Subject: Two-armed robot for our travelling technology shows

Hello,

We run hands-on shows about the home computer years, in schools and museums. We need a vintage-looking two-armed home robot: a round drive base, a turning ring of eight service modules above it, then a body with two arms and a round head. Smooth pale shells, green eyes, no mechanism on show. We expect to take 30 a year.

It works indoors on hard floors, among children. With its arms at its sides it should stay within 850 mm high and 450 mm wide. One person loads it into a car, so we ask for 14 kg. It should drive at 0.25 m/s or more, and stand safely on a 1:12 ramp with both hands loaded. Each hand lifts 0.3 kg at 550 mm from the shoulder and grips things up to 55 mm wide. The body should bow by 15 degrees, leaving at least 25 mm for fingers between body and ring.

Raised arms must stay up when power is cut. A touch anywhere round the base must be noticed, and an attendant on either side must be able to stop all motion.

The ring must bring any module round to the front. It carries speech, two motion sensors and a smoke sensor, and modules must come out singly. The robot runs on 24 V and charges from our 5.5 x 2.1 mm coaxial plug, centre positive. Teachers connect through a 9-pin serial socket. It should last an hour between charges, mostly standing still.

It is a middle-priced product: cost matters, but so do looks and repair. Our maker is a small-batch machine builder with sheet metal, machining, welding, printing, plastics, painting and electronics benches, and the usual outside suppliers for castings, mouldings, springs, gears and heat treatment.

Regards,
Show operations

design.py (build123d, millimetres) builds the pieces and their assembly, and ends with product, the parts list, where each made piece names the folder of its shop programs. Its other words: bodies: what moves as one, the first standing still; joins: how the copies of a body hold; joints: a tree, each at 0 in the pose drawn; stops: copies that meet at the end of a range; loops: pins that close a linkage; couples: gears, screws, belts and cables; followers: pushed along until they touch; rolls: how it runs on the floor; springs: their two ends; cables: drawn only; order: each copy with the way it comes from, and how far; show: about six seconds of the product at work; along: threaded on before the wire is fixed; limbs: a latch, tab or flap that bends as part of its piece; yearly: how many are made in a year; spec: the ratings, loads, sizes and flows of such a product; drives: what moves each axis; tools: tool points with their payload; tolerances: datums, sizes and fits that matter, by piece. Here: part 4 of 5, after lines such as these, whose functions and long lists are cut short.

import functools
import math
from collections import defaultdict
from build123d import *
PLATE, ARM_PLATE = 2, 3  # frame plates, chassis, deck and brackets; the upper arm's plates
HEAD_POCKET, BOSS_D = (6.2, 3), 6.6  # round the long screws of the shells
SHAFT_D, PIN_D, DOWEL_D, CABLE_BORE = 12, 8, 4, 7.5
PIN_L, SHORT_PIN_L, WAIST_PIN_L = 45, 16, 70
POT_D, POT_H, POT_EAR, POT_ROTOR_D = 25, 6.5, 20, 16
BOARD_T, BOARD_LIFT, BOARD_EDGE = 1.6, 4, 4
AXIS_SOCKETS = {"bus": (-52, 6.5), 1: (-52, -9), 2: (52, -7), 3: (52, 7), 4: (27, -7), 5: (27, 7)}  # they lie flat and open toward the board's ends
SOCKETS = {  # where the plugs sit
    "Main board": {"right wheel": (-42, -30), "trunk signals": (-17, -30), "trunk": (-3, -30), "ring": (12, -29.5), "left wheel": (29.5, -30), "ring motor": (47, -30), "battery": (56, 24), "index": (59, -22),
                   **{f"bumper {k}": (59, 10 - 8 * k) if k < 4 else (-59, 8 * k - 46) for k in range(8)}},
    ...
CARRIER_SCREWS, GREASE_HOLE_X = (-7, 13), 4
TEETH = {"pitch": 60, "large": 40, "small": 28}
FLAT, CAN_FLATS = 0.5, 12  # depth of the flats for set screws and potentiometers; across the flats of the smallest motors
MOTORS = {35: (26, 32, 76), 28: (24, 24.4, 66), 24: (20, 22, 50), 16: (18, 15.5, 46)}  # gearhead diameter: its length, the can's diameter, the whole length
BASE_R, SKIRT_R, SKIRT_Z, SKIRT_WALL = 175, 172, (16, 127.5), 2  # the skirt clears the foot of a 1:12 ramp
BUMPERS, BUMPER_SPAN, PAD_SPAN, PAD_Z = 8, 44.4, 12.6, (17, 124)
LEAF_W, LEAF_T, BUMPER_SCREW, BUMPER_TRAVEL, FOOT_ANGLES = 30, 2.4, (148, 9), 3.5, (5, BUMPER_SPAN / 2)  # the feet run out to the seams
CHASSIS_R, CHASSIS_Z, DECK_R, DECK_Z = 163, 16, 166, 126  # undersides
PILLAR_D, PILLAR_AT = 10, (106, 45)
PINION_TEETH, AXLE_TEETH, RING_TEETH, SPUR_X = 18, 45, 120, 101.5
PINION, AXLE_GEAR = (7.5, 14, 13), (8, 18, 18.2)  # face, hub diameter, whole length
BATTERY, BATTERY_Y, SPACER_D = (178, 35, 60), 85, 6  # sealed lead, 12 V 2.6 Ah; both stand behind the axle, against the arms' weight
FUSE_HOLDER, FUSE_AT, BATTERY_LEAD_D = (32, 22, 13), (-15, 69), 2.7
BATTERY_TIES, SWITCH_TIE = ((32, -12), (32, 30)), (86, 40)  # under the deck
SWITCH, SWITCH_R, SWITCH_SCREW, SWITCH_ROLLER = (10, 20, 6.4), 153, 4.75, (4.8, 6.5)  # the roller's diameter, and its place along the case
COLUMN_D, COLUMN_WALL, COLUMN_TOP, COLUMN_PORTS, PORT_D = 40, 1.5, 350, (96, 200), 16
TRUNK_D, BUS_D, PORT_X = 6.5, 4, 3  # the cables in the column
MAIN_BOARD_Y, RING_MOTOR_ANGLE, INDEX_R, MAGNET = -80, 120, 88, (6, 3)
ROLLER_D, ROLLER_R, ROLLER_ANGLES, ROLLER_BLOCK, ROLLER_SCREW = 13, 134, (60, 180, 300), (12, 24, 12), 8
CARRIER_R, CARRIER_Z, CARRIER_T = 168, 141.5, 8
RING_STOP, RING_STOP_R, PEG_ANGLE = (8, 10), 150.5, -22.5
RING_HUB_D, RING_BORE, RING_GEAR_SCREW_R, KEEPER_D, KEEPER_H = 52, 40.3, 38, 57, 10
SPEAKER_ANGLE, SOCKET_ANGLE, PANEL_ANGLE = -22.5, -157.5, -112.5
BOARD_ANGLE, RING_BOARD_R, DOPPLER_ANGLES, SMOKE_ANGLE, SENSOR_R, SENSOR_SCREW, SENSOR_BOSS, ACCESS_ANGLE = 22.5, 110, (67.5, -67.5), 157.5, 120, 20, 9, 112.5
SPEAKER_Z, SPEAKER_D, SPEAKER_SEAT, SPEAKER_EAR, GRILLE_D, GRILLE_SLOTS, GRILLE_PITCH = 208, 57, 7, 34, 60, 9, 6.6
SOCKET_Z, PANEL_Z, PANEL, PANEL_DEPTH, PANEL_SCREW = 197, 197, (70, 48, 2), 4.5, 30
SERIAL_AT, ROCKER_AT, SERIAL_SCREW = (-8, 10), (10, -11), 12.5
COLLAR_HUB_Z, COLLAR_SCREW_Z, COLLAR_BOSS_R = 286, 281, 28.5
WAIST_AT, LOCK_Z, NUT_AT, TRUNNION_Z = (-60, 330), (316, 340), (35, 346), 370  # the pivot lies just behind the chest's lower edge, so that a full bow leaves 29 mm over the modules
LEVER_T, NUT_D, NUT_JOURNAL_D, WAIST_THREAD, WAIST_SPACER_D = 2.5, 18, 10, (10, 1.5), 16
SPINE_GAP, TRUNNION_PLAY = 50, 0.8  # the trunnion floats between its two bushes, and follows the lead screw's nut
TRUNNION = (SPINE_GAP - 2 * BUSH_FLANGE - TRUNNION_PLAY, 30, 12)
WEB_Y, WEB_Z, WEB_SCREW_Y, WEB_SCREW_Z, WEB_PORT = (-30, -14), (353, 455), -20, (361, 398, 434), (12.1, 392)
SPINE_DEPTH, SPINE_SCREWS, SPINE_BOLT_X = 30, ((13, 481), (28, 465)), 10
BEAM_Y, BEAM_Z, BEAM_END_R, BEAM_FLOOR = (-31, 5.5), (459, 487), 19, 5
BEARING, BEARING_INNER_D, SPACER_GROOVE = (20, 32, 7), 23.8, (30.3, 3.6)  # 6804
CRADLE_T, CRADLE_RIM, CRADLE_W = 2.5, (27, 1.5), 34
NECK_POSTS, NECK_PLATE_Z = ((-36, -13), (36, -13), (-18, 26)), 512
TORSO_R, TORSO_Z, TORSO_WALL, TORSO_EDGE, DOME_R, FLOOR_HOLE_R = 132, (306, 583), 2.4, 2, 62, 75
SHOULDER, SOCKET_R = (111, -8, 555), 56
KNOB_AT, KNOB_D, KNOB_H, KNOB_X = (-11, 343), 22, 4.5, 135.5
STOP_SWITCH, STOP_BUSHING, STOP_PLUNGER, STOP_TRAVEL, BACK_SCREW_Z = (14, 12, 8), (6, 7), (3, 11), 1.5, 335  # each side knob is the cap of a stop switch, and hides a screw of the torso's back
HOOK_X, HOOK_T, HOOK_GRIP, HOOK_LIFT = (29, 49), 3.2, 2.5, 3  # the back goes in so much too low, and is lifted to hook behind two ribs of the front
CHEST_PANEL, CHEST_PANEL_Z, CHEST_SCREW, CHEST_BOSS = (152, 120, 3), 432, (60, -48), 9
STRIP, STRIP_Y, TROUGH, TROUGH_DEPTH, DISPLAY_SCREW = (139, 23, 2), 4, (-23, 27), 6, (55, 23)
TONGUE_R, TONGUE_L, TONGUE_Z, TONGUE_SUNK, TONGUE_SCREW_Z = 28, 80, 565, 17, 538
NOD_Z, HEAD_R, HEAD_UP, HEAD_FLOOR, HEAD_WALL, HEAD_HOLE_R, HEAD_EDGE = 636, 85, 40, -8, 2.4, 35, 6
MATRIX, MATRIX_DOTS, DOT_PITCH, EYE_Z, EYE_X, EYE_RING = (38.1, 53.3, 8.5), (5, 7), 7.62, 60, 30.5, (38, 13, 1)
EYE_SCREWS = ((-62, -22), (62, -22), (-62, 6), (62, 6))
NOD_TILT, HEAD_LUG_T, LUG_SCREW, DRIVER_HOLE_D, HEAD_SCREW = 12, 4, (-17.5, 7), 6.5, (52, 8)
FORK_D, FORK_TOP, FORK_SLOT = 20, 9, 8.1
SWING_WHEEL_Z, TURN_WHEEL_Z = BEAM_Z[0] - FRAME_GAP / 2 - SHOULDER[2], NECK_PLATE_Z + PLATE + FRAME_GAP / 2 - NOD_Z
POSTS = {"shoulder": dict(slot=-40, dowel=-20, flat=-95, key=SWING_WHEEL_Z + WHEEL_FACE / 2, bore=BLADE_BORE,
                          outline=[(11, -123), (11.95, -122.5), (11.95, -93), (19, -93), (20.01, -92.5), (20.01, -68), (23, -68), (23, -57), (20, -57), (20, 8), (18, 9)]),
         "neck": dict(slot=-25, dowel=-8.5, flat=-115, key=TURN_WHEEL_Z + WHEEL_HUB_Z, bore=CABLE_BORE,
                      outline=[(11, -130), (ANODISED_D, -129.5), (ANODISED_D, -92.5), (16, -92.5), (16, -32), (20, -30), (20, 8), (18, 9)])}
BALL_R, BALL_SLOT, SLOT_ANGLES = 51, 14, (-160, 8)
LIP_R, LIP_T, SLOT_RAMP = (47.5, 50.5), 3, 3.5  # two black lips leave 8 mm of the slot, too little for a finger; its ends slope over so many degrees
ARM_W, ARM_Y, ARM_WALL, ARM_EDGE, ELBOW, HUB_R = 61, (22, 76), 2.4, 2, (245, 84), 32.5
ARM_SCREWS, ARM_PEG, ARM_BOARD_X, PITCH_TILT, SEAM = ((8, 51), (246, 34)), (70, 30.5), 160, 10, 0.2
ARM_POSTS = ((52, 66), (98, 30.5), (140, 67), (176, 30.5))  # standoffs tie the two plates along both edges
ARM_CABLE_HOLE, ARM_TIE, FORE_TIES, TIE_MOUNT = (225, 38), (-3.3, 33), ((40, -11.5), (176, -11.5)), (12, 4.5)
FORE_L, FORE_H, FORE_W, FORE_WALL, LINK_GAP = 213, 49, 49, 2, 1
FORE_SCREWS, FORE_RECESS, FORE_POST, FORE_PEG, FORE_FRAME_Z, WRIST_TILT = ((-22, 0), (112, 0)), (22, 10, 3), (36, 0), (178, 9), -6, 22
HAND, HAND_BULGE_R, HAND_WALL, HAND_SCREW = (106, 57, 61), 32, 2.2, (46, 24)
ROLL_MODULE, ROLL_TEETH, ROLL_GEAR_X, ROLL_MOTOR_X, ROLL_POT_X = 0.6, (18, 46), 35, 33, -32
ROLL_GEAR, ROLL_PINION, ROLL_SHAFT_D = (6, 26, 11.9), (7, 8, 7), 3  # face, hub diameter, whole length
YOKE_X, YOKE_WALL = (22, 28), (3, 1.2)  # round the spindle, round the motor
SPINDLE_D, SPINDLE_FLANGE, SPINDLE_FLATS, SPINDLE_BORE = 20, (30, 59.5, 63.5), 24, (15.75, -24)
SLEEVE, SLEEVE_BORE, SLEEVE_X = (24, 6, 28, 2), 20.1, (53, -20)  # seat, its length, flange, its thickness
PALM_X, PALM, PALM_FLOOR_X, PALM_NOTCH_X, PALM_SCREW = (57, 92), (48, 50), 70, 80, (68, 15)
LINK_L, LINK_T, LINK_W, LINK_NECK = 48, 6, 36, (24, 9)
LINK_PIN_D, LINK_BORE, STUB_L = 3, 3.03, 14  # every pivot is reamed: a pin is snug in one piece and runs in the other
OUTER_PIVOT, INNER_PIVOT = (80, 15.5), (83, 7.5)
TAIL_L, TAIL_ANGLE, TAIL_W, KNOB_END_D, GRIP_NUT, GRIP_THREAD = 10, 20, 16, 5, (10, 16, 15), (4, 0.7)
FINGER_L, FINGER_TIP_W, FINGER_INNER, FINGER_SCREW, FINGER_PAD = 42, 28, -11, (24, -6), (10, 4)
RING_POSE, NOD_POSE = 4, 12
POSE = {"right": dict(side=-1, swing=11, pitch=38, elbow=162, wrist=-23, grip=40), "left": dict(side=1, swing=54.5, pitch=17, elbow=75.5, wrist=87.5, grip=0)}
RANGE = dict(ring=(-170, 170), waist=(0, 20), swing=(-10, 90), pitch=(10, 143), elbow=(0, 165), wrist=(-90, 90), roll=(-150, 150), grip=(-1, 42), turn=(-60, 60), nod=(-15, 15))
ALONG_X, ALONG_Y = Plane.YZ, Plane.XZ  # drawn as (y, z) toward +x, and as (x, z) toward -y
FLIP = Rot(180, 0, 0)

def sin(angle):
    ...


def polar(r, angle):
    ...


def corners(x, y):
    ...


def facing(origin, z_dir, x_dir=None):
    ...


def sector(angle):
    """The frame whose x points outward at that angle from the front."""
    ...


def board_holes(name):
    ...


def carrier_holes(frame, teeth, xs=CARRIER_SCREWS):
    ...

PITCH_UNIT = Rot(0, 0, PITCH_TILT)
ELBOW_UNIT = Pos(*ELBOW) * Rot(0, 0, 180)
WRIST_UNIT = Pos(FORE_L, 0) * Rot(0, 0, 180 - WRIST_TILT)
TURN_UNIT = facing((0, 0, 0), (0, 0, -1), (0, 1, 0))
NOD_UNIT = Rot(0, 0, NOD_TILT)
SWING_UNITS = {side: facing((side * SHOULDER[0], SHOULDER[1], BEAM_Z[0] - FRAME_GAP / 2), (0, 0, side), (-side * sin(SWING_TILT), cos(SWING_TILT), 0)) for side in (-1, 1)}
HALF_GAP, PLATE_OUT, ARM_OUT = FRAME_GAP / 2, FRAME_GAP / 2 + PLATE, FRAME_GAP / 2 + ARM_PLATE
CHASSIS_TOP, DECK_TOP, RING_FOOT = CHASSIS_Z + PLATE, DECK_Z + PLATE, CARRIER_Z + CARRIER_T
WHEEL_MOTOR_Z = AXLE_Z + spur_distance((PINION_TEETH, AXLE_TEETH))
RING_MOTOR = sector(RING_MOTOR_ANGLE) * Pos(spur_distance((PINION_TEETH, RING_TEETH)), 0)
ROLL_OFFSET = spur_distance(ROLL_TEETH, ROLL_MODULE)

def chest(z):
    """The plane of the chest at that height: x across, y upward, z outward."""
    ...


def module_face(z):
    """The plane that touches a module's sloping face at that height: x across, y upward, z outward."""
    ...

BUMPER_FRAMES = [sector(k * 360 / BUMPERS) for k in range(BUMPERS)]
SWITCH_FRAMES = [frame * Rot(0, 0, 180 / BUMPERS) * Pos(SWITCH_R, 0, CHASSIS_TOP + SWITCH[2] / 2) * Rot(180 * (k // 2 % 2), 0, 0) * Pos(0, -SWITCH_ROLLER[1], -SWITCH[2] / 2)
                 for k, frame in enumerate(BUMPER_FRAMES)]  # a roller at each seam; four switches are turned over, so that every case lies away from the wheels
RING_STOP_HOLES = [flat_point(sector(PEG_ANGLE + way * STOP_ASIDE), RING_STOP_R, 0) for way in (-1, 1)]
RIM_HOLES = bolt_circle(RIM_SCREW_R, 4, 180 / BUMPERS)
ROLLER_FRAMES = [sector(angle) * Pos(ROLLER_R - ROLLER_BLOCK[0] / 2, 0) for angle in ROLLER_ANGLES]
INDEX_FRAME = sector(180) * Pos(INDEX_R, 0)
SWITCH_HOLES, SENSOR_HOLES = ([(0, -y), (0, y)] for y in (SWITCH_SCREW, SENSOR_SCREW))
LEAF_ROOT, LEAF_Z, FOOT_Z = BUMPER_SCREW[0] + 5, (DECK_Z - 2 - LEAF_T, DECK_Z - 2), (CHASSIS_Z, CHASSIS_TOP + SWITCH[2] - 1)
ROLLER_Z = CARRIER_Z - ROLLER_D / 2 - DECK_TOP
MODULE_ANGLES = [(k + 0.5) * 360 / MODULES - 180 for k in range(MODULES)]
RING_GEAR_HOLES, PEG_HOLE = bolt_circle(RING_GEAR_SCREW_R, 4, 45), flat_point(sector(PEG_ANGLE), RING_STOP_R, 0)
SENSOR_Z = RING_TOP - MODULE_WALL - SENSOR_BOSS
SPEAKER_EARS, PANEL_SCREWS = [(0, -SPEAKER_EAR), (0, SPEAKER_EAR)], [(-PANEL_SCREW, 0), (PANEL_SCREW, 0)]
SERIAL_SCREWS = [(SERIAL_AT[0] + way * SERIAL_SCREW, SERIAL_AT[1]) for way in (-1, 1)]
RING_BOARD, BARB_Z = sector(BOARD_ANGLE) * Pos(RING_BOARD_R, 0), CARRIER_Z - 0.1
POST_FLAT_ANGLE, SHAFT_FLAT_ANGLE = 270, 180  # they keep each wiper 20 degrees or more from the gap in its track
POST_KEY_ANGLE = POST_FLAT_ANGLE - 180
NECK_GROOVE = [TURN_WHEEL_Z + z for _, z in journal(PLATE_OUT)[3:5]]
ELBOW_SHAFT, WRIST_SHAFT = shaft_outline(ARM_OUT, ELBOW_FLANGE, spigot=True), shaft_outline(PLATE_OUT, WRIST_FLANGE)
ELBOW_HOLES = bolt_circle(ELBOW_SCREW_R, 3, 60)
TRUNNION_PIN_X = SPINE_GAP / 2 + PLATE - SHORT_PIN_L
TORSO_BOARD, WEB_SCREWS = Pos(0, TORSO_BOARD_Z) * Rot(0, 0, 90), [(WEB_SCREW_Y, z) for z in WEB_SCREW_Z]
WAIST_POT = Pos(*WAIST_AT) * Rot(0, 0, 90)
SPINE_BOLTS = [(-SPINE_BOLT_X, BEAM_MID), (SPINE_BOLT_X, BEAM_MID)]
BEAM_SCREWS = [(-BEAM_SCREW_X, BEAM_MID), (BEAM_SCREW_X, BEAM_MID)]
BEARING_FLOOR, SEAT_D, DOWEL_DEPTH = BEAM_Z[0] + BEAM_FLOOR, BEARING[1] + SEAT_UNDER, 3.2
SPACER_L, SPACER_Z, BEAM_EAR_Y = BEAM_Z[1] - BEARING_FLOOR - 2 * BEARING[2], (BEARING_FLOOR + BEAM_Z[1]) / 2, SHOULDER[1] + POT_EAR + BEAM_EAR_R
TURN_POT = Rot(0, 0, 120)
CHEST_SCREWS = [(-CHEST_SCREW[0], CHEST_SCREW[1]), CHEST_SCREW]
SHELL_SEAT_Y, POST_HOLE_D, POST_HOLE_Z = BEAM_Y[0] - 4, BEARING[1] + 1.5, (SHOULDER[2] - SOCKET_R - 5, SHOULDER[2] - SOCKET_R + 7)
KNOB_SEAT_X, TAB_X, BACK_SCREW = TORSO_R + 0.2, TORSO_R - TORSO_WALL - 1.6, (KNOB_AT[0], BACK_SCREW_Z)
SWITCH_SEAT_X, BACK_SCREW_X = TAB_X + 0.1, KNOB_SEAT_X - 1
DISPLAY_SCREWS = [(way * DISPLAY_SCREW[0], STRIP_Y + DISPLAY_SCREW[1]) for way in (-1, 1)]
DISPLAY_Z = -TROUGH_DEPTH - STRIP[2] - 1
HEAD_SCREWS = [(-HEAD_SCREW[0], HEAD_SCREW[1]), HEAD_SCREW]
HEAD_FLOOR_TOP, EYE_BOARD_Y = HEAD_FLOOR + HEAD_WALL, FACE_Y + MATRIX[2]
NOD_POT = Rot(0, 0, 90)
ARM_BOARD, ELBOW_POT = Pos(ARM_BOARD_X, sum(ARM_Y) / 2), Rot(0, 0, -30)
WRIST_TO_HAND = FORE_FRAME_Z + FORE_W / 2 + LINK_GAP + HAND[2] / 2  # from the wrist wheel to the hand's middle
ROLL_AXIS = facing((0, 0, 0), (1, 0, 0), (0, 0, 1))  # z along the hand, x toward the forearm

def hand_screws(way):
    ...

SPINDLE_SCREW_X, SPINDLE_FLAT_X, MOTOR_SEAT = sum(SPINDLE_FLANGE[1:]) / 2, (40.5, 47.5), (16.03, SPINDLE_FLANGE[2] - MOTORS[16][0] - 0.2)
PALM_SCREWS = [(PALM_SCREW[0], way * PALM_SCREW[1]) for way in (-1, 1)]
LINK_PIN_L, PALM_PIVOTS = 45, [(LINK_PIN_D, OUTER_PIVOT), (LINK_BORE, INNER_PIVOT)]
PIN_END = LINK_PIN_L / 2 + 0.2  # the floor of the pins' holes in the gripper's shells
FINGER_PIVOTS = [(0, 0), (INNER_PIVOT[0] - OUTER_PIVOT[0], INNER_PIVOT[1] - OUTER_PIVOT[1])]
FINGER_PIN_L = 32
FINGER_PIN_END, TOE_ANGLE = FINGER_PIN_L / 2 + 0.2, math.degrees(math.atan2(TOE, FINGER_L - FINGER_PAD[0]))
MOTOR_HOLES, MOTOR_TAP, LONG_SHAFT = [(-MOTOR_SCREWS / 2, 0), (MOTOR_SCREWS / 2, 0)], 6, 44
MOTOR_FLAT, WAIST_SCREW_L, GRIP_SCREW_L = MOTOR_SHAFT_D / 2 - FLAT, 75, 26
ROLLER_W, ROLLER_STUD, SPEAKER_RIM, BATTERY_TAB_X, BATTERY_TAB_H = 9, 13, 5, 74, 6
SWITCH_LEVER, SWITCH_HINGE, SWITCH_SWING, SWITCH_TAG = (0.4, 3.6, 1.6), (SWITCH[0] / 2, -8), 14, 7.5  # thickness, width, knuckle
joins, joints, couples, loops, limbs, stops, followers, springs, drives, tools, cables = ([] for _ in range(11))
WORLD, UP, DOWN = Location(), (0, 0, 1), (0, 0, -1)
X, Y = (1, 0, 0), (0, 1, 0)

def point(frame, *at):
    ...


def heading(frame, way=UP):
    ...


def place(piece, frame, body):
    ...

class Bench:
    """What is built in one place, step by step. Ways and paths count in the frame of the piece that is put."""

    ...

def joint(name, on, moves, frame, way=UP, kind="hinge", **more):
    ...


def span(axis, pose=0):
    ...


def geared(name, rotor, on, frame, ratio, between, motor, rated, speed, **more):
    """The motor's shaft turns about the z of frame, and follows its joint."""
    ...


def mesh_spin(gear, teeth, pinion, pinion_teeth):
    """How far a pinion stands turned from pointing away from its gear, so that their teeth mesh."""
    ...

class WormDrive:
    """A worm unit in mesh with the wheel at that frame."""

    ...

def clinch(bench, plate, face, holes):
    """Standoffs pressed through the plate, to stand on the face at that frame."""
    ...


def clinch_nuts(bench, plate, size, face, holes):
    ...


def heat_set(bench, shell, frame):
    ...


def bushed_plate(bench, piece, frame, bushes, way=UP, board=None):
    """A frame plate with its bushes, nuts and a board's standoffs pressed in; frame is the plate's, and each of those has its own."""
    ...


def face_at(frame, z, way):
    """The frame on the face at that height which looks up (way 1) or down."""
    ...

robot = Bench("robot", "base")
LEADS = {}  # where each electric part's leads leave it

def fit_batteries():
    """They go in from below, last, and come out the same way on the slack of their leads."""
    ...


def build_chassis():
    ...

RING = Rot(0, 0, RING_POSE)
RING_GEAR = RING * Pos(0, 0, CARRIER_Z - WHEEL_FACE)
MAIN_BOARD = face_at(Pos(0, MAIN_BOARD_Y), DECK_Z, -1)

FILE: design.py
def build_deck():
    b, under, top = Bench("deck", "base"), face_at(WORLD, DECK_Z, -1), Pos(0, 0, DECK_TOP)
    deck = b.put("Deck", Pos(0, 0, DECK_Z))
    clinch(b, deck, MAIN_BOARD, board_holes("Main board"))
    for at in (*BATTERY_TIES, *corners(*SWITCH_TIE)):
        b.put("Deck cable tie", facing((*at, DECK_Z), DOWN, Y), travel=10, join=("glue", deck))
    b.board("Main board", MAIN_BOARD)
    face = RING_MOTOR * Pos(0, 0, DECK_Z)
    shaft = face * Rot(0, 0, mesh_spin(RING_GEAR, RING_TEETH, face, PINION_TEETH))
    motor = b.unit("Ring motor", face * Rot(0, 0, 90), "Ring motor shaft", shaft, "ring pinion", DOWN)
    b.screws("M2.5x6", face * Rot(0, 0, 90) * Pos(0, 0, PLATE), MOTOR_HOLES)
    pinion_at = face_at(shaft, PLATE + 0.2 + PINION[2], -1)
    pinion = b.put("Pinion", pinion_at, DOWN, body="ring pinion")
    b.set_screw(3, 3, pinion_at, (PINION[0] + PINION[2]) / 2, MOTOR_FLAT, "ring pinion")
    for k, frame in enumerate(ROLLER_FRAMES, 1):
        roller, stud = Bench(f"roller {k}", "base"), top * frame * facing((ROLLER_BLOCK[0] / 2, 0, ROLLER_Z), X)
        roller.put("Roller block", top * frame)
        roller.unit("Roller stud", stud, "Roller", stud, roller.name, travel=15)
        b.take(roller, travel=30)
        b.screws("M3x10", face_at(frame, DECK_Z, -1), [(0, -ROLLER_SCREW), (0, ROLLER_SCREW)])
        joint(roller.name, "base", roller.name, stud)
    b.put("Index switch", top * INDEX_FRAME)
    b.bolts("M2x10", "Nut M2", face_at(INDEX_FRAME, DECK_Z, -1), SWITCH_HOLES, PLATE + SWITCH[2])
    posts = b.put_each("Ring stop", top, RING_STOP_HOLES, travel=15)
    b.screws("M4x8", under, [(x, -y) for x, y in RING_STOP_HOLES])
    b.put("Base rim", top)
    b.screws("2.9x9.5", under, [(x, -y) for x, y in RIM_HOLES])
    robot.take(b, travel=320)
    robot.screws("M4x8", top, corners(*PILLAR_AT))
    hinge = (LEAF_ROOT + 0.5, 0, sum(LEAF_Z) / 2)
    give = round(math.degrees(math.asin(BUMPER_TRAVEL / (hinge[2] - CHASSIS_Z))), 2)
    for k, frame in enumerate(BUMPER_FRAMES):
        skirt = f"bumper {k}"
        limbs.append({"name": skirt, "of": robot.put("Side bumper" if k % 4 == 2 else "Bumper", frame, X), "box": [[hinge[0], -70, 0], [BASE_R + 3, 70, DECK_TOP]], "at": point(frame, *hinge), "axis": heading(frame, Y), "range": [0, give]})
        stops.append({"joint": skirt, "at": give, "between": [skirt, "Chassis-1"]})
        robot.screws("2.9x9.5", top * frame, [(BUMPER_SCREW[0], way * BUMPER_SCREW[1]) for way in (-1, 1)])
    return pinion, motor, shaft, posts


# ---- module ring

RING_TOPSIDE = RING * Pos(0, 0, RING_FOOT)


def fitted_module(angle):
    """A module with what it carries."""
    frame = RING * sector(angle)
    piece = {SPEAKER_ANGLE: "Speaker module", SOCKET_ANGLE: "Socket module", PANEL_ANGLE: "Panel module"}.get(angle, "Module")
    b = Bench(f"module at {angle}", "ring")
    shell = b.put(piece, frame)
    if angle in (*DOPPLER_ANGLES, SMOKE_ANGLE):
        seat = LEADS[angle] = face_at(frame * Pos(SENSOR_R, 0), SENSOR_Z, -1)
        b.put("Smoke sensor" if angle == SMOKE_ANGLE else "Doppler sensor", seat, travel=125)
        b.screws("2.9x9.5", seat * Pos(0, 0, PLATE), SENSOR_HOLES)
    if angle == SPEAKER_ANGLE:
        seat = LEADS["speaker"] = frame * module_face(SPEAKER_Z).location * Pos(0, 0, -SPEAKER_SEAT)
        b.put("Speaker", seat, [(0, 0, -15), (0, -120, 0)])
        b.screws("2.9x6.5", face_at(seat, -SPEAKER_RIM - 1, -1), SPEAKER_EARS)
    if angle == SOCKET_ANGLE:
        face = LEADS["jack"] = frame * module_face(SOCKET_Z).location
        b.put("Socket washer", face * Pos(0, 0, -0.6))
        b.put("Charging socket", face * Pos(0, 0, 1))
        b.put("Socket nut", face_at(face, -3, -1), [(0, 0, 15), (0, 80, 0)])
    if angle == PANEL_ANGLE:
        back = LEADS["panel"] = frame * module_face(PANEL_Z).location * Pos(0, 0, -PANEL_DEPTH - PANEL[2])
        front, panel = back * Pos(0, 0, PANEL[2]), Bench("connector panel", "ring")
        plate = panel.put("Connector panel", back)
        panel.put("Serial socket", back * Pos(*SERIAL_AT), DOWN)
        panel.screws("M3x4", front, SERIAL_SCREWS)
        panel.put("Main switch", front * Pos(*ROCKER_AT), join=("snap", plate))
        b.take(panel, back, travel=40)
        b.screws("2.9x9.5", front, PANEL_SCREWS)
    return b, shell


def build_ring(pinion, motor, shaft, posts):
    b = Bench("ring", "ring")
    carrier = b.put("Ring carrier", RING * Pos(0, 0, CARRIER_Z))
    gear = b.put("Ring gear", RING_GEAR, DOWN)
    b.screws("M4x16", RING_TOPSIDE, RING_GEAR_HOLES)
    b.put("Magnet", RING * INDEX_FRAME * Pos(0, 0, CARRIER_Z), DOWN, join=("glue", carrier))
    b.put_each("Spacer", RING_TOPSIDE * RING_BOARD, board_holes("Ring board"), travel=10)
    b.board("Ring board", RING_TOPSIDE * RING_BOARD, "M3x12")
    peg = b.put("Ring stop", RING * Pos(*PEG_HOLE, CARRIER_Z - RING_STOP[1]), DOWN, 15)
    b.screws("M4x16", RING_TOPSIDE, [PEG_HOLE])
    robot.take(b, travel=240)
    keeper = Pos(0, 0, RING_FOOT + 0.2)
    robot.put("Ring keeper", keeper, travel=220)
    robot.put("Column grommet", Pos(0, 0, COLUMN_PORTS[1]), (0, -1, 0), 12)
    robot.set_screw(4, 8, keeper, KEEPER_H / 2, COLUMN_D / 2)
    for angle in MODULE_ANGLES:
        module, shell = fitted_module(angle)
        if len(module.steps) > 1:
            robot.take(module)
        else:
            robot.step([shell], WORLD, UP, 150)
        joins.append([shell, carrier, "snap"])
    collar = Bench("waist collar", "base")
    heat_set(collar, collar.put("Waist collar", WORLD), facing((0, COLLAR_BOSS_R, COLLAR_SCREW_Z), Y))
    robot.take(collar, travel=100)
    robot.set_screw(4, 8, Rot(0, 0, 90), COLLAR_SCREW_Z, COLUMN_D / 2)
    joint("ring", "base", "ring", WORLD, range=span("ring", RING_POSE))
    stops.extend({"joint": "ring", "at": end, "between": [peg, post]} for end, post in zip(span("ring", RING_POSE), posts))
    geared("ring", "ring pinion", "base", shaft, -RING_TEETH / PINION_TEETH, [pinion, gear], motor, 5, 36)


# ---- waist and torso frame

SIDEWAYS = ALONG_X.location  # x is the robot's y, y is up, z points to its left
WAIST = SIDEWAYS * WAIST_POT
TORSO_BOARDS = {name: face_at(SIDEWAYS * TORSO_BOARD, side * (SPINE_GAP / 2 + PLATE), side) for name, side in (("Axis board", 1), ("Torso board", -1))}
TURN = Pos(0, 0, NECK_PLATE_Z + PLATE_OUT)
TURN_WHEEL = TURN * Rot(0, 0, POST_KEY_ANGLE)
CHEST = chest(CHEST_PANEL_Z).location
STOP_SEATS = {name: facing((side * SWITCH_SEAT_X, *KNOB_AT), (side, 0, 0), Y) for name, side in (("right", -1), ("left", 1))}


def shoulder_frame(side, swing):
    return Pos(side * SHOULDER[0], SHOULDER[1], SHOULDER[2]) * Rot(0, 0, side * swing)


def build_shoulder(b, name, side, swing, **_):
    """Potentiometer, worm unit and cradled wheel that wait under the beam for an arm's post."""
    body, at, unit = name + " shoulder", Pos(side * SHOULDER[0], SHOULDER[1]), SWING_UNITS[side]
    wheel_at = face_at(shoulder_frame(side, swing) * Rot(0, 0, POST_KEY_ANGLE), SWING_WHEEL_Z, -1)
    LEADS[name + " swing pot"] = face_at(at * Rot(0, 0, 90), BEAM_Z[0], -1)
    rotor = b.pot(LEADS[name + " swing pot"], SHAFT_D, body, shoulder_frame(side, swing) * Rot(0, 0, POST_FLAT_ANGLE))
    drive = WormDrive(name + " swing", "torso", unit, wheel_at, "large", "Shoulder motor", [side])
    b.take(drive.bench, way=DOWN, travel=60)
    b.screws("M3x10", Pos(0, 0, BEARING_FLOOR), carrier_holes(unit, TEETH["large"]))
    cradle = Bench(name + " swing wheel", "torso")
    cradle.put("Wheel cradle", unit * facing((0, 0, -side * HALF_GAP), (0, 0, side), (side, 0, 0)))
    wheel = cradle.keyed_wheel("Large worm wheel", wheel_at, body, wheel_at, DOWN, 20)
    b.take(cradle, unit, (0, -1, 0), 60)
    drive.screws(b, -side, z=HALF_GAP + CRADLE_T)
    drive.turns("torso", body, face_at(shoulder_frame(side, swing), 0, side), span("swing", swing), wheel)
    return dict(drive=drive, wheel_at=wheel_at, rotor=rotor, at=at)


def build_neck_frame(b):
    deck = Bench("neck frame", "torso")
    drive = WormDrive("head turn", "torso", TURN * TURN_UNIT, TURN_WHEEL, "small", "Small motor")
    bushed_plate(deck, "Neck plate", TURN * Pos(0, 0, -PLATE_OUT), [("Shaft bush", face_at(TURN, -PLATE_OUT, -1))])
    LEADS["turn pot"] = TURN * Pos(0, 0, -HALF_GAP) * TURN_POT
    rotor = deck.pot(LEADS["turn pot"], SHAFT_D, "neck", Rot(0, 0, POST_FLAT_ANGLE))
    deck.take(drive.bench, travel=40)
    drive.screws(deck, 1)
    wheel = deck.keyed_wheel("Small worm wheel", TURN_WHEEL, "neck", drive.unit, (0, -1, 0), 60)
    deck.put_each("Neck spacer", TURN * Pos(0, 0, -HALF_GAP), NECK_POSTS)
    bushed_plate(deck, "Neck plate", TURN * Pos(0, 0, HALF_GAP), [("Shaft bush", face_at(TURN, PLATE_OUT, 1))])
    drive.screws(deck, -1)
    b.put_each("Neck spacer", Pos(0, 0, BEAM_Z[1]), NECK_POSTS)
    b.take(deck, travel=60)
    b.screws("M3x60", TURN * Pos(0, 0, PLATE_OUT), NECK_POSTS)
    drive.turns("torso", "neck", TURN, span("turn"), wheel)
    return dict(drive=drive, rotor=rotor)


def build_waist_drive(b):
    """A gearmotor with a lead screw swings on two pins between the torso plates."""
    pivot = Pos(0, NUT_AT[0], TRUNNION_Z)
    face, jack = pivot * facing((0, 0, TRUNNION[2] / 2), DOWN, Y), Bench("waist drive", "waist motor")
    block = jack.put("Waist trunnion", pivot)
    motor = jack.unit("Waist motor", face, "Waist screw", face, "waist screw", DOWN, WAIST_SCREW_L + 5)
    jack.screws("M2.5x16", face * Pos(0, 0, TRUNNION[2]), MOTOR_HOLES)
    b.take(jack, way=Y, travel=60)
    for side in (-1, 1):
        b.put("Trunnion pin", pivot * facing((side * (TRUNNION_PIN_X + SHORT_PIN_L / 2), 0, 0), (side, 0, 0)), travel=20, body="waist motor", join=("press", block))
    joint("waist trunnion", "torso", "waist motor", pivot, X)
    joint("waist nut", "waist motor", "waist nut", Pos(0, *NUT_AT), DOWN, "slide")
    loops.append({"between": ["waist nut", "base"], "at": [0, *NUT_AT], "axis": list(X)})
    return motor, face


def build_torso():
    levers = [robot.put("Waist lever", SIDEWAYS * Pos(0, 0, COLUMN_D / 2))]
    nut = robot.put("Waist nut", facing((0, *NUT_AT), X, UP), DOWN, body="waist nut")
    robot.put("Waist spacer", WAIST, DOWN)
    levers.append(robot.put("Waist lever", SIDEWAYS * Pos(0, 0, -COLUMN_D / 2 - LEVER_T), DOWN))
    for z in LOCK_Z:
        robot.put("Lock pin", SIDEWAYS * Pos(0, z), travel=50, join=("press", "Column-1", *levers))
    b = Bench("torso frame", "torso")
    b.put("Shoulder beam", WORLD)
    b.put("Spine block", WORLD, Y)
    b.screws("M5x40", facing((0, BEAM_Y[1] + SPINE_DEPTH, 0), Y, (-1, 0, 0)), SPINE_BOLTS)
    for side, name in ((-1, "Torso board"), (1, "Axis board")):
        inside = lambda y, z: face_at(SIDEWAYS * Pos(y, z), side * SPINE_GAP / 2, -side)
        bushed_plate(b, "Torso plate", SIDEWAYS * Pos(0, 0, side * (SPINE_GAP + PLATE) / 2 - PLATE / 2), [("Shaft bush", inside(*WAIST_AT)), ("Pin bush", inside(NUT_AT[0], TRUNNION_Z))], [(0, 0, side * 10), (100, 0, 0)], TORSO_BOARDS[name])
        b.screws("M5x10", face_at(SIDEWAYS, side * (SPINE_GAP / 2 + PLATE), side), [(y, side * z) for y, z in SPINE_SCREWS])
    web = Bench("torso web", "torso")
    channel = web.put("Torso web", WORLD)
    for side in (-1, 1):
        clinch_nuts(web, channel, "M3", face_at(SIDEWAYS, side * (SPINE_GAP / 2 - PLATE), -side), [(y, -side * z) for y, z in WEB_SCREWS])
    web.put("Web grommet", facing((0, WEB_Y[0], WEB_PORT[1]), Y), DOWN, 10)
    b.take(web, way=(0, -1, 0), travel=40)
    for side in (-1, 1):
        b.screws("M3x6", face_at(SIDEWAYS, side * (SPINE_GAP / 2 + PLATE), side), [(y, side * z) for y, z in WEB_SCREWS])
    motor, face = build_waist_drive(b)
    for name, frame in TORSO_BOARDS.items():
        b.board(name, frame)
    LEADS["waist pot"] = face_at(WAIST, SPINE_GAP / 2 + PLATE, 1)
    pin_at = WAIST * Rot(0, 0, 180)
    rotor = b.pot(LEADS["waist pot"], SHAFT_D, "base", pin_at)
    shoulders = {name: build_shoulder(b, name, **pose) for name, pose in POSE.items()}
    neck = build_neck_frame(b)
    robot.take(b, travel=100)
    robot.put("Waist pin", pin_at, DOWN, 75, join=("press", *levers, rotor))
    joint("waist", "base", "torso", WAIST, range=span("waist"))
    geared("waist nut", "waist screw", "waist motor", face, -360 / WAIST_THREAD[1], [motor[1], nut], motor, 23, 8.7)
    drives[-1]["joint"] = "waist"
    front, plungers = Bench("torso front", "torso"), {}
    front.put("Torso front", WORLD)
    front.put("Neck cover", WORLD, (0, -1, 0), 80)
    front.screws("2.9x9.5", face_at(chest(TONGUE_SCREW_Z).location, -TORSO_WALL, -1))
    for name, seat in STOP_SEATS.items():
        button = name + " stop"
        plungers[name] = front.unit("Stop switch", seat, "Stop plunger", seat, button, DOWN, 15)[1]
        front.put("Stop nut", seat * Pos(0, 0, KNOB_SEAT_X - SWITCH_SEAT_X), travel=10)
        joint(button, "torso", button, seat, kind="slide", range=[-STOP_TRAVEL, 0])
    robot.take(front, way=(0, -1, 0))
    robot.screws("M4x12", facing((0, SHELL_SEAT_Y, 0), (0, -1, 0), X), BEAM_SCREWS, "torso")
    panel = Bench("chest panel", "torso")
    frame = panel.put("Chest panel", CHEST)
    panel.put("Chest strip", CHEST * Pos(0, STRIP_Y, -TROUGH_DEPTH - STRIP[2]), join=("glue", frame))
    panel.put("Display", CHEST * Pos(0, 0, DISPLAY_Z), DOWN)
    panel.screws("2.2x6.5", face_at(CHEST, DISPLAY_Z - BOARD_T, -1), [(x, -y) for x, y in DISPLAY_SCREWS])
    robot.take(panel, CHEST, travel=40)
    robot.screws("2.9x9.5", face_at(CHEST, -CHEST_BOSS - 2, -1), [(x, -y) for x, y in CHEST_SCREWS], "torso")
    return shoulders, neck, plungers


def close_torso(plungers):
    robot.put("Torso back", WORLD, [(0, 0, -HOOK_LIFT), (0, 200, 0)], body="torso")
    for (name, seat), side in zip(STOP_SEATS.items(), (-1, 1)):
        robot.screws("2.9x9.5", facing((side * BACK_SCREW_X, *BACK_SCREW), (side, 0, 0)), body="torso")
        robot.put("Knob", seat * Pos(0, 0, KNOB_X - SWITCH_SEAT_X), travel=14, body=name + " stop", join=("press", plungers[name]))


# ---- arms


def nut_x(grip):
    return OUTER_PIVOT[0] + TAIL_L * sin(grip - TAIL_ANGLE)

def build_finger(name, label, frame, grip):
    """Two links and the finger that they keep parallel; it opens toward frame's +z."""
    head, finger = name + " gripper", f"{name} {label} finger"
    outer_body, inner_body = finger + " crank", finger + " link"
    outer, inner = (frame * Pos(x, 0, z) * Rot(0, -grip, 0) for x, z in (OUTER_PIVOT, INNER_PIVOT))
    tip, b = outer * Pos(LINK_L, 0) * Rot(0, grip, 0), Bench(finger, finger)
    half = b.put("Finger half", tip)
    b.put_each("Dowel 3x32", tip * facing((0, -FINGER_PIN_L / 2, 0), Y, X), [(x, -z) for x, z in FINGER_PIVOTS])
    links = Bench(finger + " links", outer_body)
    links.put("Outer link", outer)
    forked = Bench(inner_body, inner_body)
    link = forked.put("Inner link", inner)
    for way in (-1, 1):
        forked.put(f"Dowel 3x{STUB_L}", inner * facing((0, way * (LINK_PIN_L / 2 - STUB_L), 0), (0, way, 0), X), travel=STUB_L, join=("press", link))
    links.take(forked, inner, DOWN, 30)
    b.take(links, frame, Y, 60)
    cap = b.put("Finger cap", tip, Y)
    b.screws("2.2x19", tip * facing((FINGER_SCREW[0], 13, FINGER_SCREW[1]), Y))
    b.put("Finger pad", tip * Pos(FINGER_PAD[0], 0, FINGER_INNER) * Rot(0, TOE_ANGLE, 0) * Pos(-FINGER_PAD[0], 0) * FLIP, join=("glue", half, cap))
    joint(outer_body, head, outer_body, outer, (0, -1, 0))
    joint(inner_body, head, inner_body, inner, (0, -1, 0))
    joint(finger, outer_body, finger, tip, (0, -1, 0))
    loops.append({"between": [inner_body, finger], "at": point(inner, LINK_L, 0, 0), "axis": heading(frame, Y)})
    loops.append({"type": "slot", "between": [name + " gripper nut", outer_body], "at": point(outer * Rot(0, 90 + TAIL_ANGLE, 0), TAIL_L, 0, 0), "axis": heading(frame, Y), "along": heading(frame)})
    return b


def build_hand(name, hand, shaft_at, side, grip):
    body, head, nut_body, screw_body = name + " hand", name + " gripper", name + " gripper nut", name + " gripper screw"
    roll = hand * ROLL_AXIS
    along = lambda x: roll * Pos(0, 0, x)
    spindle = Bench(name + " spindle", head)
    shaft = spindle.put("Roll spindle", roll)
    grip_motor = spindle.unit("Gripper motor", along(SPINDLE_FLANGE[2]), "Gripper screw", along(SPINDLE_FLANGE[2]), screw_body, travel=60)
    spindle.set_screw(2, 6, roll, SPINDLE_SCREW_X, 16 / 2)
    nut = spindle.put("Gripper nut", hand * Pos(nut_x(grip), 0), X, 25, nut_body)
    spindle.put("Roll sleeve", along(SLEEVE_X[0]), DOWN, 110, body)
    gear = spindle.put("Roll gear", along(ROLL_GEAR_X), DOWN, 100)
    spindle.set_screw(3, 3, along(ROLL_GEAR_X), (ROLL_GEAR[0] + ROLL_GEAR[2]) / 2, SPINDLE_D / 2 - FLAT)
    drive, face = Bench(name + " roll drive", body), along(ROLL_MOTOR_X) * Rot(0, 0, 180) * Pos(ROLL_OFFSET, 0)
    spin = face * Rot(0, 0, mesh_spin(roll, ROLL_TEETH[1], face, ROLL_TEETH[0]))
    roll_motor = drive.unit("Roll motor", face, "Roll motor shaft", spin, name + " roll pinion")
    drive.put("Roll yoke", along(YOKE_X[0]), travel=25, join=("press", roll_motor[0]))
    pinion = drive.put("Roll pinion", spin * Pos(0, 0, 1.5), body=name + " roll pinion", join=("press", roll_motor[1]))
    spindle.take(drive, roll, DOWN, 90)
    spindle.put("Roll sleeve", along(SLEEVE_X[1]), DOWN, body=body)
    LEADS[name + " roll pot"] = face_at(roll, ROLL_POT_X, -1)
    joins.append([spindle.pot(LEADS[name + " roll pot"], SHAFT_D, head, roll * Rot(0, 0, SHAFT_FLAT_ANGLE), body, screws=False), shaft, "press"])

    gripper, palm = Bench(head, head), hand * FLIP if side > 0 else hand  # the screws of both look to the rear
    gripper.put("Gripper front", palm)
    pin_floor = lambda y: palm * facing((0, y, 0), Y, X)
    fingers = Bench(name + " fingers", head)  # laid out in a nest that holds spindle and links, and lifted into the shell with it
    fingers.take(spindle)
    for label, frame in (("first", hand), ("second", hand * FLIP)):
        fingers.take(build_finger(name, label, frame, grip), frame, travel=60)
    gripper.take(fingers, palm, Y, 80)
    gripper.put_each(f"Dowel 3x{LINK_PIN_L}", pin_floor(-PIN_END), [(OUTER_PIVOT[0], way * OUTER_PIVOT[1]) for way in (-1, 1)], travel=50)
    back = gripper.put("Gripper back", palm, Y, 50)
    gripper.screws("2.9x38", pin_floor(PALM[0] / 2 - HEAD_POCKET[1]), PALM_SCREWS)

    b = Bench(body, body)
    b.put("Hand front", hand)
    b.take(gripper, hand, Y, 80)
    wrist_shaft = place("Wrist shaft", shaft_at, body)
    b.step([wrist_shaft], hand, Y, 50)
    b.put("Hand back", hand, Y, 60)
    for way in (-1, 1):
        b.screws("2.9x38", hand * facing((0, way * (HAND[1] / 2 - HEAD_POCKET[1]), 0), (0, way, 0), X), [(x, -way * z) for x, z in hand_screws(way)])

    joint(name + " roll", body, head, roll, range=span("roll"))
    geared(name + " roll", name + " roll pinion", body, spin, -ROLL_TEETH[1] / ROLL_TEETH[0], [pinion, gear], roll_motor, 0.5, 70)
    joint(name + " grip", head, nut_body, along(nut_x(grip)), kind="slide", range=[round(nut_x(end) - nut_x(grip), 2) for end in RANGE["grip"]])
    geared(name + " grip", screw_body, head, along(SPINDLE_FLANGE[2]), -360 / GRIP_THREAD[1], [grip_motor[1], nut], grip_motor, 200, 2.5)
    tools.append({"on": back, "at": point(hand, 150, 0, 0), "payload_kg": 0.3})
    return b, wrist_shaft


def lock_shaft(b, frame, body, outline):
    """The set screw and the clip on a joint shaft that has just come in."""
    b.lock_wheel(frame * FLIP, body)
    b.put("E-clip", frame * Pos(0, 0, outline[3][1]), (-1, 0, 0), 20, body)


def build_forearm(name, fore, elbow_at, side, wrist, grip, **_):
    body, middle = name + " forearm", fore * Pos(0, 0, FORE_FRAME_Z)
    turned_hand = middle * Pos(FORE_L, 0) * Rot(0, 0, -side * wrist)
    shaft_at, hand = turned_hand * Rot(0, 0, 180) * FLIP, turned_hand * Pos(0, 0, -WRIST_TO_HAND)
    drive = WormDrive(name + " wrist", body, middle * WRIST_UNIT, shaft_at * FLIP, "small", "Small motor")
    b = Bench(body, body)
    plate = lambda way: bushed_plate(b, "Forearm plate", middle * Pos(0, 0, way * (HALF_GAP + PLATE / 2) - PLATE / 2), [("Shaft bush", face_at(drive.unit, way * PLATE_OUT, way))])
    plate(-1)
    elbow_shaft = b.put("Elbow shaft", elbow_at, DOWN)
    b.put_each("Elbow standoff", middle * Pos(0, 0, -HALF_GAP), ELBOW_HOLES, travel=10)
    LEADS[name + " wrist pot"] = drive.unit * Pos(0, 0, -HALF_GAP)
    rotor = b.pot(LEADS[name + " wrist pot"], SHAFT_D, name + " hand", shaft_at * Rot(0, 0, SHAFT_FLAT_ANGLE))
    b.take(drive.bench, middle, travel=40)
    wheel = b.keyed_wheel("Small worm wheel", shaft_at * FLIP, name + " hand", drive.unit, (0, -1, 0), 60)
    b.put("Standoff", middle * Pos(*FORE_POST, -HALF_GAP))
    top_plate = plate(1)
    b.put("Forearm grommet", middle * Pos(0, 0, HALF_GAP), travel=10)
    b.screws("M3x6", middle * Pos(0, 0, PLATE_OUT), ELBOW_HOLES)
    for at in FORE_TIES:
        b.put("Forearm cable tie", middle * Pos(*at, PLATE_OUT), travel=10, join=("glue", top_plate))
    for way in (-1, 1):
        drive.screws(b, way)
        b.screws("M3x6", face_at(middle, way * PLATE_OUT, way), [FORE_POST])
    b.put("Forearm inner", fore, DOWN, 90)
    hand_bench, wrist_shaft = build_hand(name, hand, shaft_at, side, grip)
    b.take(hand_bench, fore, DOWN, 60)
    joins.append([rotor, wrist_shaft, "press"])
    lock_shaft(b, shaft_at, name + " hand", WRIST_SHAFT)
    cover = b.put("Forearm outer", fore)
    for at, depth in zip(FORE_SCREWS, (0, FORE_RECESS[2])):
        b.screws("2.9x38", fore * Pos(0, 0, FORE_W / 2 - depth - HEAD_POCKET[1]), [at])
    b.put("Elbow cap", fore * Pos(0, 0, FORE_W / 2), travel=15, join=("snap", cover))
    drive.turns(body, name + " hand", face_at(turned_hand, 0, -side), span("wrist", wrist), wheel)
    return b, elbow_shaft, dict(fore=fore, hand=hand, wrist=drive, wrist_shaft=shaft_at)


def forked_post(name, body, piece, frame, wheel_piece, wheel_at, dowel):
    """A post with its worm wheel dowelled into the fork."""
    b = Bench(name, body)
    post = b.put(piece, frame)
    wheel = b.put(wheel_piece, wheel_at, (-1, 0, 0), 60)
    b.put("Dowel 4x20", wheel_at * Pos(-dowel, 0, -FORK_D / 2), travel=25, join=("press", post, wheel))
    return b, post, wheel


def press_bearings(b, post, at):
    """On the bare post, by their inner rings, with both spacers between them."""
    for z in (BEAM_Z[1] - BEARING[2], BEARING_FLOOR):
        if z == BEARING_FLOOR:
            b.put("Inner spacer", at * Pos(0, 0, z + BEARING[2]), DOWN, 55)
            b.put("Bearing spacer", at * Pos(0, 0, z + BEARING[2]), DOWN, 55, "torso")
        _, inner = b.unit("Bearing outer ring", at * Pos(0, 0, z), "Bearing inner ring", at * Pos(0, 0, z), b.body, DOWN, 60, "torso")
        joins.append([inner, post, "press"])


def arm_cover(name, which, up, way):
    b = Bench(f"{name} {which} cover", name + " upper arm")
    cover = b.put(f"{name.title()} arm {which}", up)
    ball = b.put("Right ball half" if way > 0 else "Left ball half", up, (0, 0, -way), 60, join=("glue", cover))
    b.put("Slot lip", up * Pos(0, 0, way * (BALL_SLOT - LIP_T) / 2 - LIP_T / 2), (0, 0, -way), 15, join=("glue", ball))
    return b


def build_arm(name, shoulder, pose):
    side, body, post_body = pose["side"], name + " upper arm", name + " shoulder"
    post_at = shoulder_frame(side, pose["swing"])
    wheel_at = post_at * facing((0, 0, 0), (-1, 0, 0), DOWN)
    up, outer = wheel_at * Rot(0, 0, pose["pitch"]), -side
    elbow_at = face_at(up * Pos(*ELBOW) * Rot(0, 0, pose["elbow"]), 0, outer)
    fore = elbow_at * Pos(0, 0, ARM_W / 2 + LINK_GAP + FORE_W / 2)
    pitch = WormDrive(name + " pitch", body, up * PITCH_UNIT, wheel_at, "pitch", "Shoulder motor")
    elbow = WormDrive(name + " elbow", body, up * ELBOW_UNIT, elbow_at * FLIP, "large", "Elbow motor")
    b = Bench(name + " arm", body)
    board = face_at(up * ARM_BOARD, -outer * PLATE_OUT, -outer)
    bushes = lambda way: [("Pin bush", face_at(up, way * HALF_GAP, -way)), ("Shaft bush", face_at(elbow.unit, way * ARM_OUT, way))]
    plate = lambda way, board=None: bushed_plate(b, "Upper arm plate", up * Pos(0, 0, way * (HALF_GAP + ARM_PLATE / 2) - ARM_PLATE / 2), bushes(way), (0, 0, way), board)
    plate(outer)
    LEADS[name + " elbow pot"] = face_at(elbow.unit * ELBOW_POT, outer * HALF_GAP, -outer)
    elbow_rotor = b.pot(LEADS[name + " elbow pot"], SHAFT_D, name + " forearm", elbow_at * Rot(0, 0, SHAFT_FLAT_ANGLE))
    for drive in (pitch, elbow):
        b.take(drive.bench, up, (0, 0, -outer), 50)
    b.put_each("Standoff", up * Pos(0, 0, -HALF_GAP), ARM_POSTS, (0, 0, -outer))
    inner_plate = plate(-outer, board)
    for way in (-1, 1):
        for drive in (pitch, elbow):
            drive.screws(b, way, "M3x8", ARM_OUT)
        b.screws("M3x8", face_at(up, way * ARM_OUT, way), [(x, way * y) for x, y in ARM_POSTS])
    b.put("Upper arm grommet", face_at(up * Pos(*ARM_CABLE_HOLE), -outer * HALF_GAP, -outer), travel=10)
    elbow_wheel = b.keyed_wheel("Large worm wheel", elbow_at * FLIP, name + " forearm", elbow.unit, (0, -1, 0), 60)
    post_bench, post, pitch_wheel = forked_post(name + " post", post_body, "Shoulder post", post_at, "Pitch wheel", wheel_at, POSTS["shoulder"]["dowel"])
    press_bearings(post_bench, post, shoulder["at"])
    b.take(post_bench, pitch.unit, (0, -1, 0), 80)
    pin_at = face_at(wheel_at * Rot(0, 0, -90), 0, -outer)
    pin = b.put("Joint pin", pin_at, DOWN, 50, post_body, ("press", post, pitch_wheel))
    LEADS[name + " pitch pot"] = face_at(pitch.unit, -outer * ARM_OUT, -outer)
    joins.append([b.pot(LEADS[name + " pitch pot"], PIN_D, post_body, pin_at), pin, "press"])
    b.put("Upper arm cable tie", face_at(up * Pos(*ARM_TIE), -outer * ARM_OUT, -outer), travel=10, join=("glue", inner_plate))
    b.board("Arm board", board)
    b.take(arm_cover(name, "outer", up, outer), up, (0, 0, outer), 70)
    forearm, elbow_shaft, frames = build_forearm(name, fore, elbow_at, **pose)
    b.take(forearm, elbow_at, travel=70)
    joins.append([elbow_rotor, elbow_shaft, "press"])
    lock_shaft(b, elbow_at, name + " forearm", ELBOW_SHAFT)
    b.take(arm_cover(name, "inner", up, -outer), up, (0, 0, -outer), 70)
    b.screws("2.9x38", up * Pos(0, 0, ARM_W / 2 - HEAD_POCKET[1]), ARM_SCREWS)
    robot.take(b, travel=160)
    joins.append([shoulder["rotor"], post, "press"])
    robot.dog_screw(shoulder["at"] * Rot(0, 0, 90), SPACER_Z, "torso", SPACER_GROOVE[0] / 2)
    robot.lock_wheel(shoulder["wheel_at"], post_body, pose["swing"] < 45)  # the hole that looks to the rear takes the screw
    pitch.turns(post_body, body, up, span("pitch", pose["pitch"]), pitch_wheel)
    elbow.turns(body, name + " forearm", up * Pos(*ELBOW), span("elbow", pose["elbow"]), elbow_wheel)
    return dict(frames, post=post_at, up=up, board=board, pitch=pitch, elbow=elbow, elbow_shaft=elbow_at)


# ---- head

NECK = Pos(0, 0, NOD_Z)
HEAD = NECK * Rot(-NOD_POSE, 0, 0)
EYE_BOARD = HEAD * facing((0, EYE_BOARD_Y, EYE_Z), Y, (-1, 0, 0))


def build_head(neck):
    frame, wheel_at = HEAD * SIDEWAYS, NECK * facing((0, 0, 0), X, DOWN)
    drive = WormDrive("head nod", "head", frame * NOD_UNIT, wheel_at, "small", "Small motor")
    b = Bench("head", "head")
    b.take(drive.bench)
    for way in (-1, 1):
        bushed_plate(b, "Head plate", frame * Pos(0, 0, way * (HALF_GAP + PLATE / 2) - PLATE / 2), [("Pin bush", face_at(frame, way * HALF_GAP, -way)), ("Clinch nut M3", face_at(frame * Pos(*LUG_SCREW), way * HALF_GAP, -way))], (0, 0, way))
        drive.screws(b, way, xs=CARRIER_SCREWS[1:])
    post_bench, post, wheel = forked_post("neck post", "neck", "Neck post", NECK, "Nod wheel", wheel_at, POSTS["neck"]["dowel"])
    b.take(post_bench, drive.unit, (0, -1, 0), 60)
    pin = b.put("Joint pin", wheel_at, DOWN, travel=50, body="neck", join=("press", post, wheel))
    LEADS["nod pot"] = face_at(frame * NOD_POT, PLATE_OUT, 1)
    joins.append([b.pot(LEADS["nod pot"], PIN_D, "neck", wheel_at), pin, "press"])

    eyes = Bench("eyes", "head")
    board, front = eyes.put("Eye board", EYE_BOARD), face_at(EYE_BOARD, 0, -1)
    matrices = [eyes.put("LED matrix", front * Pos(k * MATRIX[0], 0), join=("solder", board)) for k in (-1, 0, 1)]  # by their pins, which are not drawn
    for way in (-1, 1):
        eyes.put("Eye ring", front * Pos(way * EYE_X, 0, MATRIX[2]), join=("glue", matrices[1 + way]))
    face = Bench("face", "head")
    mask = face.put("Face", HEAD)
    face.take(eyes, EYE_BOARD, travel=40)
    face.screws("2.2x6.5", EYE_BOARD * Pos(0, 0, BOARD_T), EYE_SCREWS)
    b.take(face, HEAD, (0, -1, 0), 80)
    for way in (-1, 1):
        drive.screws(b, way, "M3x10", PLATE_OUT + HEAD_LUG_T, CARRIER_SCREWS[:1])
        b.screws("M3x8", face_at(frame * Pos(*LUG_SCREW), way * (PLATE_OUT + HEAD_LUG_T), way))
    b.put("Head shell", HEAD, Y, 110)
    b.screws("2.9x9.5", face_at(HEAD, HEAD_FLOOR, -1), [(x, -y) for x, y in HEAD_SCREWS])
    b.put("Visor", HEAD * facing((0, 0, HEAD_UP), (0, -1, 0), X), travel=90, join=("glue", mask))
    robot.take(b, travel=160)
    joins.append([neck["rotor"], post, "press"])
    robot.lock_wheel(TURN_WHEEL, "neck")
    robot.put("E-clip", NECK * Rot(0, 0, POST_FLAT_ANGLE) * Pos(0, 0, NECK_GROOVE[0]), (-1, 0, 0), 20, "neck")
    drive.turns("neck", "head", face_at(frame, 0, -1), span("nod", NOD_POSE), wheel)
    return drive


WHEELS = build_chassis()
build_ring(*build_deck())
SWINGS, NECK_FRAME, PLUNGERS = build_torso()
ARMS = {name: build_arm(name, SWINGS[name], pose) for name, pose in POSE.items()}
NOD = build_head(NECK_FRAME)
close_torso(PLUNGERS)
fit_batteries()


# ---------------------------------------------------------------- cables

# Each cable ends in a keyed plug, or in blade receptacles on batteries and panel switches; the bumper switches come with their leads. Only the sockets are drawn
# Cables pass the joints' bores and the grommets with their contacts crimped on; the plug's housing is clipped on after, and comes off with a pin tool
MOTOR_LEAD_D, SIGNAL_D, BEND = 2, 1.6, 3.2
PLUG_Z, LOOM_Z, RING_LOOM = BOARD_LIFT + BOARD_T + 2.5, 104, (41, 166)


def on(body, frame, *corner_points):
    return [(body, Vector(point(frame, *at))) for at in corner_points]


def cable(d, *legs, finish="black rubber"):
    """Straight runs from corner to corner, each corner rounded to BEND diameters."""
    way = [corner for leg in legs for corner in leg]
    runs = [b - a for (_, a), (_, b) in zip(way, way[1:])]
    through = [(way[0][0], way[0][1], runs[0])]
    for (body, at), before, after in zip(way[1:], runs, runs[1:]):
        setback = BEND * d * math.tan(math.radians(before.get_angle(after) / 2))
        through += [(body, at - before.normalized() * setback, before), (body, at + after.normalized() * setback, after)] if setback > 0.2 else [(body, at, after)]
    through.append((*way[-1], runs[-1]))
    cables.append({"d": d, "finish": finish, "through": [[body, [round(v, 2) for v in at], [round(v, 4) for v in run.normalized()]] for body, at, run in through]})


def plug(body, frame, board, name, rise):
    """From an upright socket, rise above its board."""
    return on(body, frame * Pos(*SOCKETS[board][name], BOARD_LIFT + BOARD_T), (0, 0, 0), (0, 0, rise))


def flat_plug(body, frame, name, run, shift=0):
    """From a socket of an axis or arm board, along the board."""
    x, y = AXIS_SOCKETS[name]
    return on(body, frame, (x, y + shift, PLUG_Z), (x + math.copysign(run, x), y + shift, PLUG_Z))


def pot_lead(body, name, run):
    """Toward a potentiometer's plug."""
    return on(body, LEADS[name], (POT_EAR - 4 + run, 0, 4.5), (POT_EAR - 4, 0, 4.5))


def main_plug(name, z=LOOM_Z):
    return plug("base", MAIN_BOARD, "Main board", name, DECK_Z - BOARD_LIFT - BOARD_T - z)


def torso_plug(name, rise):
    return plug("torso", TORSO_BOARDS["Torso board"], "Torso board", name, rise)


def wire_base():
    """Nothing passes over a wheel: the leads are tied under the deck, and the batteries' slack lies on the batteries."""
    base, tied = lambda *corner_points: on("base", WORLD, *corner_points), DECK_Z - TIE_MOUNT[1] - BATTERY_LEAD_D / 2
    top, (near, far) = CHASSIS_Z + BATTERY[2], (BATTERY_Y + way * BATTERY[1] / 2 for way in (-1, 1))
    tab = lambda side, y: base((side * (BATTERY_TAB_X - 20), y, LOOM_Z - 4), (side * BATTERY_TAB_X, y, LOOM_Z - 4), (side * BATTERY_TAB_X, y, top + BATTERY_TAB_H))
    (x, y0), (_, y1) = BATTERY_TIES
    for way, y, finish in ((-1, near, "red rubber"), (1, far, "black rubber")):
        link = (FUSE_AT[0] - FUSE_HOLDER[0] / 2, FUSE_AT[1] + way * FUSE_HOLDER[1] / 4, top + FUSE_HOLDER[2] / 2)
        cable(BATTERY_LEAD_D, on("base", Pos(*link), (0, 0, 0), (-10, 0, 0)), tab(-1, y), finish="red rubber")
        lane = x - way * BATTERY_LEAD_D / 2
        slack = [(lane, y + 30, LOOM_Z + 3), (BATTERY_TAB_X - 20, y + 30, LOOM_Z - 4)] if way < 0 else [(lane - 14, y - 20, LOOM_Z + 8), (lane - 14, y + 14, LOOM_Z + 4)]
        cable(BATTERY_LEAD_D, plug("base", MAIN_BOARD * Pos(0, -2.5 * way), "Main board", "battery", 28), base((lane + 6, -46, LOOM_Z - 10), (lane, y0 - 14, tied), (lane, y1 + 14, tied), *slack), tab(1, y), finish=finish)
    for name, side in (("left wheel", 1), ("right wheel", -1)):
        cable(3, main_plug(name, WHEEL_MOTOR_Z), on("base", WORLD, (side * 30, -MOTORS[35][1] / 2, WHEEL_MOTOR_Z)))
    x, y, _ = point(RING_MOTOR)
    cable(2.4, main_plug("ring motor"), on("base", WORLD, (34, 0, LOOM_Z), (30, y, LOOM_Z), (30, y, 68), (x - MOTORS[28][1] / 2, y, 68)))
    x, y = SWITCH_TIE
    lane = lambda side, n: base((side * (x + n * SIGNAL_D), -y - 9, tied), (side * (x + n * SIGNAL_D), y + 9, tied))
    for k, seat in enumerate(SWITCH_FRAMES):
        side, n = (1, k) if k < BUMPERS / 2 else (-1, BUMPERS - 1 - k)  # n counts from the front
        run = 28 if n in (1, 2) else 8  # beside a wheel it keeps low until it is well inside the tyre
        lead, turn = (Vector(point(seat, -SWITCH[0] / 2 - back, -SWITCH_TAG, SWITCH[2] / 2)) for back in (0, run))
        z = tied if n > 1 else LOOM_Z - 4
        cable(SIGNAL_D, main_plug(f"bumper {k}", LOOM_Z + 4 if n > 1 else z), lane(side, 3 - n) if n > 1 else [], base((turn.X, turn.Y, z), tuple(turn), tuple(lead)))
    z = DECK_TOP + SWITCH[2] / 2
    cable(SIGNAL_D, main_plug("index", LOOM_Z + 4), lane(1, -1), base((44, 92, tied - 2), (44, 92, z), (30, 73, z), (SWITCH_TAG, 73, z), (SWITCH_TAG, INDEX_R - SWITCH[0] / 2 - 3, z)))


def wire_ring():
    board, (r, z) = RING_TOPSIDE * RING_BOARD, RING_LOOM
    low, high = COLUMN_PORTS
    coil = [(*polar(31, -180 - 45 * k), high - 1.6 * k) for k in range(1, 13)]  # nearly two loose turns round the column take up the ring's travel
    cable(BUS_D, main_plug("ring", low), on("base", WORLD, (PORT_X, -28, low), (PORT_X, -3, low), (PORT_X, -3, high), (PORT_X, -38, high), (-22, -38, high), (-31, 0, high), *coil[:5]), on("ring", WORLD, *coil[5:]),
          on("ring", RING * sector(BOARD_ANGLE), (36, 0, 178)), plug("ring", board, "Ring board", "ring", 23)[::-1])
    panel = LEADS["panel"]
    ends = [("jack", 0, SOCKET_ANGLE, on("ring", LEADS["jack"], (0, 0, -40), (0, 0, -12))), ("serial", 0, PANEL_ANGLE, on("ring", panel * Pos(*SERIAL_AT), (0, 0, -40), (0, 0, -9)))]
    for pin in (-1, 1):
        ends.append(("switch", pin, PANEL_ANGLE, on("ring", panel * Pos(*ROCKER_AT), (3.5 * pin, 0, -40), (3.5 * pin, 0, PANEL[2] - 17.1))))
        ends.append(("speaker", pin, SPEAKER_ANGLE, on("ring", LEADS["speaker"], (6 * pin, 0, -40), (6 * pin, 0, -20))))
    for name, angle in (("doppler 1", DOPPLER_ANGLES[0]), ("doppler 2", DOPPLER_ANGLES[1]), ("smoke", SMOKE_ANGLE)):
        ends.append((name, 0, angle, on("ring", LEADS[angle], (-30, 0, 16), (-11, 0, 16))))
    for k, (name, pin, angle, end) in enumerate(ends):
        steps = round((angle - BOARD_ANGLE) / 45)
        level = z + MOTOR_LEAD_D * (k % 6)
        loom = [point(sector(BOARD_ANGLE + 45 * n), r, 0, level) for n in range(0, steps + (1 if steps > 0 else -1), 1 if steps > 0 else -1)]
        cable(SIGNAL_D if pin else MOTOR_LEAD_D, plug("ring", board * Pos(pin, 0), "Ring board", name, 16), on("ring", RING, *loom, point(sector(angle), 70, 0, level)), end)
